**Background**

Older blood pressure monitors and hand gauges end in an air hose with a male Luer lock. The cuff has a plain soft hose. Clinics that keep this equipment need a spare female Luer lock to hose barb connector to join the two. Luer fittings are now reserved for injections and vascular lines, so it is sold only as a replacement for existing equipment.

**Goals**

- The hose is fitted once, by hand and without tools, and then holds a 25 N pull. It can be pulled off for replacement without damage to the connector.
- Staff join and part the Luer end at every cuff change, with bare or gloved fingers.
- Air passes freely both ways, through a passage nowhere narrower than 1.8 mm.
- Ex-works cost is under €0.06 each, tooling excluded.

**Constraints**

- Volume: 500,000 a year.
- Size: at most 25 mm long and 12 mm across, so that it doesn't catch on bedding.
- Hose: soft PVC, rubber or silicone, 3.2 mm bore, 6.4 mm outside.
- Luer end: ISO 80369-7 female lock. The male cone is 3.925 to 3.990 mm at its tip with a 6% taper. Its collar has a two-start right-hand thread of 5 mm lead, 7.0 mm across the crests and 8.0 mm across the roots.
- Luer loads: assembly with 27.5 N and 0.12 N·m, a 35 N pull, and a leak test at 3.3 bar. Working pressure is 0.4 bar.
- Knocks: 15 N sideways at the hose end.
- Environment: −20 to 60 °C; wiped with soapy water or 70% ethanol. It is neither steamed nor bleached.
- Maker: a moulder of small plastic parts, with money for one new tool and no assembly staff.

The designer's answer:

**What the loads ask for**

The working pressure is small. Even the 3.3 bar leak test puts only 0.33 × 4.29 / (2 × 0.905) = 0.8 MPa into a 0.9 mm wall round the socket. Four other loads stress the part more:

- the male cone wedging in the socket, under 27.5 N and 120 N·mm
- a 35 N pull on the Luer joint, which the lugs carry
- a 15 N knock on the hose end, which bends the part behind the hose
- the hose being pulled off for replacement, for which I allow 60 N.

The Luer standard fixes the socket and the lock. The hose end, the grip and what lies between them are mine to choose.

**One line from hose to gauge**

| Choice | Option | Result |
|---|---|---|
| Lock | Lugs fixed to the body | Chosen: one piece, no assembly |
| | Separate turning lock ring | Spares the hose a twist, but needs a second piece and hands to fit it; works against the cost aim and breaks the labour limit |
| Hose end | One long cone and a plain stem | Chosen: can be moulded without a seam on the cone |
| | A second 5.3 mm barb added | 20.9 + 5.3 = 26.2 mm, over the 25 mm limit |
| | A second barb in place of the stem | Length is fine, but the rear barb needs a split mould and has a seam across its seal |
| Material | Acetal | Chosen: yields at about 65 MPa, bears ethanol |
| | Polypropylene | Yields at about 33 MPa, too little for the knock; brittle near 0 °C |
| | Polycarbonate | Strong enough, but may crack when wiped with alcohol while the cone keeps it stretched |

The male collar passes over the first 5.5 mm of the socket, so the grip has to lie behind that. A collar in the middle serves as both grip and hose stop. The socket's floor lies inside the collar, which saves length. From the hose end, the lengths are 5.0 barb, 0.3 back slope, 5.9 stem, 3.0 collar and 6.7 barrel: 20.9 mm.

**A barb that goes in by hand and stays**

The barb grows from 4.1 to 5.0 mm over 5 mm. An R0.6 at the tip leaves an end face 3.0 mm across, which enters the 3.2 mm hose before any stretching starts. The crest stretches the bore by 5.0 / 3.2 − 1 = 56%. Behind it the hose shrinks onto the 3.9 mm stem, still stretched by 22%, and the sharp rear edge bites when the hose is pulled.

The stem carries the knock. Its root section is 3.9 mm outside and 2.1 mm inside, with a section modulus of 5.3 mm³. The lever from the tip to the start of the root radius is 10.7 mm, so the stress is 15 × 10.7 / 5.3 = 30 MPa. The R0.5 root keeps the local peak to roughly 1.5 times that, about 45 MPa. A 3.5 mm stem would have 3.7 mm³ and peak at about 65 MPa, which is yield.

**A socket that seals as a spring**

The mouth is 4.29 mm, near the middle of the standard's 4.270 to 4.315. A male tip of 3.990 touches at (4.29 − 3.990) / 0.06 = 5.0 mm deep, and one of 3.925 at 6.1 mm. The socket is 8.0 mm deep, so the tip never reaches the floor. The collar's root radius begins 6.2 mm from the mouth, so at first touch the seal lies in the even wall of the barrel; wedging carries the tip only a few tenths of a millimetre farther.

The barrel is 6.1 mm across, inside the 6.73 mm limit. Its wall is 0.9 to 1.1 mm, close to the stem's 0.85 to 0.9 mm, so the two cool alike.

Wedging stretches the barrel as a hoop. With friction of 0.15, the torque can press the cone with at most 120 / (0.15 × 2.07) = 386 N, and the push with 27.5 / 0.18 = 153 N. Over 4.5 mm of contact the average hoop stress is 539 / (2π × 4.5 × 0.92) = 21 MPa.

An R0.5 entry, the largest allowed, catches a male tip about 0.6 mm off centre.

**Lugs that pull straight**

Two opposed lugs, 7.78 mm across, reach 0.39 mm behind the thread crests on each side and clear the roots by 0.11 mm. The load flank is a helix of 5 mm lead, so it bears along its length. If one lug took the whole 35 N pull, a plain block 2.8 mm wide and 1.2 mm thick would see 35 × 0.65 / (2.8 × 1.2² / 6) = 34 MPa at its foot; the lug's own foot is wider and thicker. Tightening with 120 N·mm pulls on the two lugs with at most 386 × 0.18 = 69 N, which is again 35 N each. Both ends of each lug ramp down into the barrel.

**A collar for fingers**

At 10.6 mm across, 0.12 N·m takes 120 / 10.6 = 11 N from each of two fingers. On the bare barrel it would take 20 N. Ten flutes, 0.3 mm deep, give gloved fingers an edge.

**One mould, no seam on either seal**

| Piece | Material | Process | What it asks of the shape |
|---|---|---|---|
| Connector | Acetal (POM) | Injection moulding, eight impressions in a row between two splits | Drafts, rounded roots, parting at the barb's crest |

- **Barb:** an unsplit pocket in the fixed half forms it, so its cone has no seam.
- **Stem, collar, barrel and lugs:** the splits form these. The collar's faces lean by 2°, and the four flutes beside the parting line open by 2°. The lugs stand clear of that line.
- **Socket:** a polished pin forms it, with the 6% taper as its draft.
- **Bore:** a pin with 0.5° of draft narrows it from 2.3 mm at the tip to 2.09 mm at the funnel.
- **Gate:** it sits on one collar land, lowered by 0.2 mm so that the scar stays below the rim. The melt runs from the thick collar into the thin walls.

Nothing is bought in but resin and the hose labels. About 0.45 cm³ at 1.41 g/cm³ gives 0.64 g.

**From press to cuff**

1. Mould, eject and break off the gates.
2. Let the shrinkage settle, then gauge cone, lugs and barb, and check that the bore is clear.
3. Leak-test samples and bag, with a hose label for each connector.
4. The user pushes the hose on up to the collar, wraps the label round it, then screws on the male Luer.

**Check against the brief**

| Target | Verdict |
|---|---|
| Length 25 mm, width 12 mm | Met: 20.9 and 10.6 mm |
| Passage 1.8 mm | Met: 2.09 mm at the narrowest |
| ISO 80369-7 sizes | Met as drawn; moulded parts to be gauged |
| 27.5 N with 0.12 N·m | Met by calculation: 21 MPa average in the barrel, at most 34 MPa at the foot of a lug, both under acetal's yield of about 40 MPa at 60 °C |
| 35 N Luer pull | Met by calculation at 23 °C: at most 34 MPa with one lug loaded; on top of full tightening, (69 + 35) / 2 = 52 N a lug, about 50 MPa against 65 MPa |
| 0.4 bar working, 3.3 bar leak test | Strength met at 0.8 MPa; tightness to be tested |
| 15 N sideways | Met by calculation at 23 °C, missed at 60 °C: about 45 MPa at the stem root, where acetal yields at 65 and about 40 MPa; under 20 MPa in the barrel when held by the Luer |
| Hose holds 25 N | To be tested in all three hose materials; estimate 34 to 57 N in soft PVC |
| Hose fitted by hand | To be tested; estimate 55 N at the stop, a firm push |
| Hose removed without damage | Met by calculation on a straight pull: 60 N / 8.1 mm² = 7 MPa in the stem. Not shown if it all hangs on one side of the crest: about 36 MPa, or 54 MPa at the root with its factor of 1.5, but the corner behind the crest is drawn sharp and needs a radius and a sum of its own |
| Bare or gloved fingers | To be tested; 11 N a finger. Wear from joining at every cuff change isn't shown: the buyer has to give a number of changes to test |
| −20 to 60 °C, soap and ethanol | Soap and ethanol met by the choice of acetal; for the knock at 60 °C the stem or its root radius must grow before release, and the lugs' true foot be worked out for the pull; strength when hot, and sealing at both ends of the range, to be tested |
| Under €0.06 | Not costed, nor is the hose label; one piece, eight impressions and no assembly serve it |
| 500,000 a year, one tool, no assembly staff | Met: one eight-impression mould, no assembly; 500,000 / 8 = 62,500 shots, which leaves 115 s each in 2,000 hours |

One hazard that stays open, then the trade-offs I accept:

- **Wrong connection:** nothing in the shape stops this connector from joining a vascular line. Any female Luer has this fault, so the safeguard is to sell it only for older equipment. That doesn't stop a mix-up at the bedside, so each connector comes with a wrap-round label that marks the hose as a cuff's air line, which makes a mix-up less likely, not impossible. The label is bagged loose and reads "CUFF AIR – NOT IV" along the hose, on both sides, with the print under clear film against ethanol. It is 25 mm long and goes on the plain hose just past the barb. The hose is 20.1 mm round and the label 30 mm, so its last 9.9 mm sticks to the label itself and doesn't rely on a grip on silicone. The label isn't in the model yet, and the buyer has still to say whether it and the limit on sales are safeguard enough.
- **Wider hose:** a 4 mm bore is loose on the 3.9 mm stem and would come off much more easily.
- **Tight cone band:** the mouth has only 0.020 mm to its lower limit, so shrinkage has to stay within about 0.5% of size.
- **Thick collar:** it is solid and 3 mm thick beside 0.9 mm walls, so it sets the cooling time and may sink.
- **No valve:** an inflated cuff vents when the joint is parted.

design.py (build123d, millimetres) builds the pieces and their assembly, and ends with product, the parts list, where each made piece names the folder of its shop programs. Its other words: bodies: what moves as one, the first standing still; order: each copy with the way it comes from, and how far; yearly: how many are made in a year; spec: the ratings, loads, sizes and flows of such a product.

FILE: design.py
"""Female Luer lock to hose barb connector for the air line of a blood pressure cuff: one acetal moulding."""
from math import asin, cos, radians, sin, tan

from build123d import *


LENGTH = 20.9

# Barb and stem, for soft 1/8 inch hose, which grips both
HOSE = "hose 3.2 x 6.4"
BARB_D = 5.0
BARB_L = 5.0
BARB_BACK = 0.3  # length of the slope behind the crest
TIP_D = 4.1
TIP_R = 0.6  # leaves an end face that enters the hose
STEM_D = 3.9
STEM_END = 11.2  # from the tip to the collar
BORE_D = 2.3
BORE_DRAFT = 0.5

# Grip collar
COLLAR_D = 10.6
COLLAR_L = 3.0
COLLAR_DRAFT = 2
COLLAR_FRONT_R = 0.7
COLLAR_BACK_R = 0.4
ROOT_R = 0.5  # eases the notch where a side load bends the stem
FLUTES = 10  # evenly spaced
FLUTE_L = 2.5
FLUTE_R = 1.5
FLUTE_DEPTH = 0.3
FLUTE_END_R = 0.5
FLUTE_DRAFT = 2  # opens the four flutes beside the parting line
GATE_FLAT = 0.2  # off one land, so that the gate's scar stays below the rim

# Socket: ISO 80369-7 female Luer
BARREL_D = 6.1
MOUTH_D = 4.29
LUER_TAPER = 0.06  # on the diameter
SOCKET_DEPTH = 8.0
ENTRY_R = 0.5  # lead-in, the largest that the standard allows
FUNNEL_L = 0.6  # from the socket down to the bore

# Lugs: ISO 80369-7 lock, flush with the mouth. The load flank is a right-hand helix: at the
# 6.73 circle the standard lets it lie 1.2 behind the mouth at its leading end and 2.07 at the other.
LUG_D = 7.78
LUG_W = 2.8  # at the crest; 3.5 where the male collar's 7.0 crests pass
LUG_T = 1.2  # from the mouth to the load flank, in the middle of the crest
LUG_BAND = 1.9  # from the mouth to the foot of the trailing end
LUG_CHAMFER = 20  # at both ends of that length
LUG_R = 0.4
LEAD = 5.0
FLANK = 25
RAMP = 60  # both ends of a lug slope down into the barrel

COLLAR_END = STEM_END + COLLAR_L
COLLAR_MID = STEM_END + COLLAR_L / 2
GATE_X = COLLAR_D / 2 - GATE_FLAT
FLUTE_START = 180 / FLUTES  # the parting line, at y = 0, runs along two lands
FLUTE_CIRCLE = COLLAR_D / 2 - FLUTE_DEPTH + FLUTE_R
THROAT = LENGTH - SOCKET_DEPTH - FUNNEL_L
THROAT_D = BORE_D - 2 * THROAT * tan(radians(BORE_DRAFT))
AXIS_Z = ((COLLAR_D / 2) ** 2 + FLUTE_CIRCLE ** 2 - FLUTE_R ** 2) / (2 * FLUTE_CIRCLE)


def flute_cutters():
    """Grip flutes, open toward the socket; those beside the parting line also open along y."""
    with BuildPart() as flutes:
        with BuildSketch(Plane.XY.offset(COLLAR_END)):
            with Locations(Rot(Z=FLUTE_START) * Pos(FLUTE_CIRCLE, 0) * Rot(Z=90 + FLUTE_DRAFT - FLUTE_START)):
                SlotCenterPoint((FLUTE_R / 4, 0), (0, 0), 2 * FLUTE_R)
            mirror(about=Plane.XZ)
            mirror(about=Plane.YZ)
            with PolarLocations(FLUTE_CIRCLE, FLUTES, start_angle=FLUTE_START):
                Circle(FLUTE_R)
        extrude(amount=-FLUTE_L)
        fillet(flutes.edges().group_by(Axis.Z)[0], FLUTE_END_R)
    return flutes.part


def lock_lugs():
    """Two blunt lugs on +y and -y, clear of the parting line."""
    crest, barrel, back = LUG_D / 2, BARREL_D / 2, LENGTH - LUG_BAND
    edge, slope = (crest - barrel) * tan(radians(LUG_CHAMFER)), tan(radians(FLANK))
    rise = LEAD * 2 * RAMP / 360
    start = (crest, 0, LENGTH - LUG_T - rise / 2)
    ramp = crest * cos(radians(RAMP) - asin(LUG_W / LUG_D))  # from the axis
    x, y, peak = ramp * sin(radians(RAMP)), ramp * cos(radians(RAMP)), ramp / cos(radians(RAMP))
    # The male collar's thread, as it passes behind one lug
    with BuildPart() as thread:
        with BuildLine():
            Helix(LEAD, rise, crest, center=(0, 0, start[2]))
        with BuildSketch(Plane.XZ.shift_origin(start)):
            Polygon((-1, -LEAD / 2), (1, -LEAD / 2), (1, slope), (-1, -slope), align=None)
        sweep(is_frenet=True)
    with BuildPart() as lugs:
        # Rim round the mouth
        with BuildSketch(Plane.XZ) as rim:
            Polygon((0, back), (barrel, back), (crest, back + edge), (crest, LENGTH - edge),
                    (barrel, LENGTH), (0, LENGTH), align=None)
            fillet(rim.vertices().sort_by_distance((crest, LENGTH))[0], LUG_R)
        revolve(axis=Axis.Z)

        # Ramps
        with BuildSketch(Plane.XY.offset(LENGTH)):
            Polygon((x, y), (0, peak), (-x, y), (-x, -y), (0, -peak), (x, -y), align=None)
        extrude(amount=LEAD, both=True, mode=Mode.INTERSECT)

        # Helical load flanks
        with PolarLocations(0, 2, start_angle=90 - RAMP):
            add(thread.part, mode=Mode.SUBTRACT)
    return lugs.part


def air_passage():
    """Bore, funnel, Luer cone and entry radius."""
    mouth = (MOUTH_D / 2, LENGTH)
    with BuildPart() as passage:
        with BuildSketch(Plane.XZ) as outline:
            Polygon((0, 0), (BORE_D / 2, 0), (THROAT_D / 2, THROAT),
                    ((MOUTH_D - LUER_TAPER * SOCKET_DEPTH) / 2, LENGTH - SOCKET_DEPTH), mouth,
                    (BARREL_D / 2, LENGTH), (0, LENGTH + 1), align=None)
            fillet(outline.vertices().sort_by_distance(mouth)[0], ENTRY_R)
        revolve(axis=Axis.Z)
        split(bisect_by=Plane.XY.offset(LENGTH), keep=Keep.BOTTOM)
    return passage.part


def make_connector():
    """Axis along z, from the barb's tip at 0 to the socket's mouth."""
    lean = tan(radians(COLLAR_DRAFT))
    tip = (TIP_D / 2, 0)
    front_root = (STEM_D / 2, STEM_END)
    front_rim = (COLLAR_D / 2, STEM_END + lean * (COLLAR_D - STEM_D) / 2)
    back_rim = (COLLAR_D / 2, COLLAR_END - lean * (COLLAR_D - BARREL_D) / 2)
    back_root = (BARREL_D / 2, COLLAR_END)
    with BuildPart() as connector:
        # Barb, stem, collar and barrel
        with BuildSketch(Plane.XZ) as outline:
            Polygon((0, 0), tip, (BARB_D / 2, BARB_L), (STEM_D / 2, BARB_L + BARB_BACK),
                    front_root, front_rim, back_rim, back_root,
                    (BARREL_D / 2, LENGTH), (0, LENGTH), align=None)
            for corner, radius in ((tip, TIP_R), (front_root, ROOT_R), (front_rim, COLLAR_FRONT_R),
                                   (back_rim, COLLAR_BACK_R), (back_root, ROOT_R)):
                fillet(outline.vertices().sort_by_distance(corner)[0], radius)
        revolve(axis=Axis.Z)

        add(flute_cutters(), mode=Mode.SUBTRACT)

        # Flat for the gate
        split(bisect_by=Plane.YZ.offset(GATE_X), keep=Keep.BOTTOM)

        add(lock_lugs())
        add(air_passage(), mode=Mode.SUBTRACT)
    return connector.part


if __name__ == "__main__":
    assembly = Compound(children=[
        Location((0, 0, AXIS_Z), (0, 90, FLUTE_START)) * make_connector(),  # Connector-1
    ])


def act(name, mate, by, curve, source="worked"):
    """Something done with the connector pinched at its collar."""
    return {"act": name, "mate": mate, "from": curve[0][0], "to": curve[-1][0], "grip": "Connector-1",
            "at": [COLLAR_MID, -COLLAR_D / 2, AXIS_Z], "by": by, "curve": curve, "source": source}


product = {
    "name": "Female Luer lock to hose barb connector",
    "yearly": 500000,
    # Acetal, for air only: it is wiped clean, neither bleached nor autoclaved.
    "pieces": {"Connector": {"folder": "connector", "material": "acetal (POM)", "finish": "#eeeef3 plastic"}},
    "bodies": {"connector": ["Connector-1"]},
    "order": [{"put": ["Connector-1"]}],
    "spec": {
        "size": [LENGTH, COLLAR_D, COLLAR_D],
        "grams": 0.64,
        "mates": [["Connector-1", "luer female lock"]],
        "wetted": ["Connector-1"],
        "meets": ["air", "water", "ethanol"],
        "range_c": [-20, 60],
        "bar": 0.4,
        "flows": [{"of": "air", "bar": 0.4, "in": [LENGTH - 1, 0, AXIS_Z], "out": [1, 0, AXIS_Z], "bore": 2}],
        "loads": [
            {"in": "Connector-1", "bar": 3.3},  # Luer leak test
            {"on": "Connector-1", "newtons": 60, "way": [-1, 0, 0], "at": [BARB_L, BARB_D / 2, AXIS_Z]},  # hose pulled off
            {"on": "Connector-1", "newtons": 35, "way": [1, 0, 0], "at": [LENGTH - LUG_T, LUG_D / 2, AXIS_Z]},  # Luer pull test
        ],
        "acts": [
            act("lift", "bench", ["weight"], [[0, 0.006], [30, 0.006]]),
            act("hose on barb", HOSE, ["hose stretched over the barb", "hose end against the collar"],
                [[0, 0], [1, 10], [BARB_L, 33], [STEM_END - 0.5, 50], [STEM_END, 55]], "worked for soft PVC"),
            act("tug to set the barb", HOSE, ["barb edge biting into the hose"],
                [[STEM_END, 0], [STEM_END - 0.5, 10]], "estimated"),
            act("luer lock", "luer male lock", ["lugs in the collar's thread", "taper wedging"],
                [[0, 2], [215, 4], [240, 120]], "ISO 80369 assembly torque, angles worked"),
            act("luer lock undo", "luer male lock", ["taper friction", "lugs in the collar's thread"],
                [[240, 83], [215, 4], [0, 2]]),
            act("luer slip", "luer male", ["taper wedging"],
                [[0, 0], [5.6, 0.3], [5.8, 27]], "ISO 80369 assembly force, travel worked"),
            act("luer slip pull out", "luer male", ["taper friction"], [[5.8, 20], [5.6, 0.3], [0, 0]]),
            act("hose off barb", HOSE, ["barb edge biting into the hose", "hose stretched over the barb"],
                [[STEM_END, 0], [STEM_END - 2, 45], [BARB_L, 23], [0, 0]], "worked; peak 34 to 57 N with friction"),
        ],
    },
}
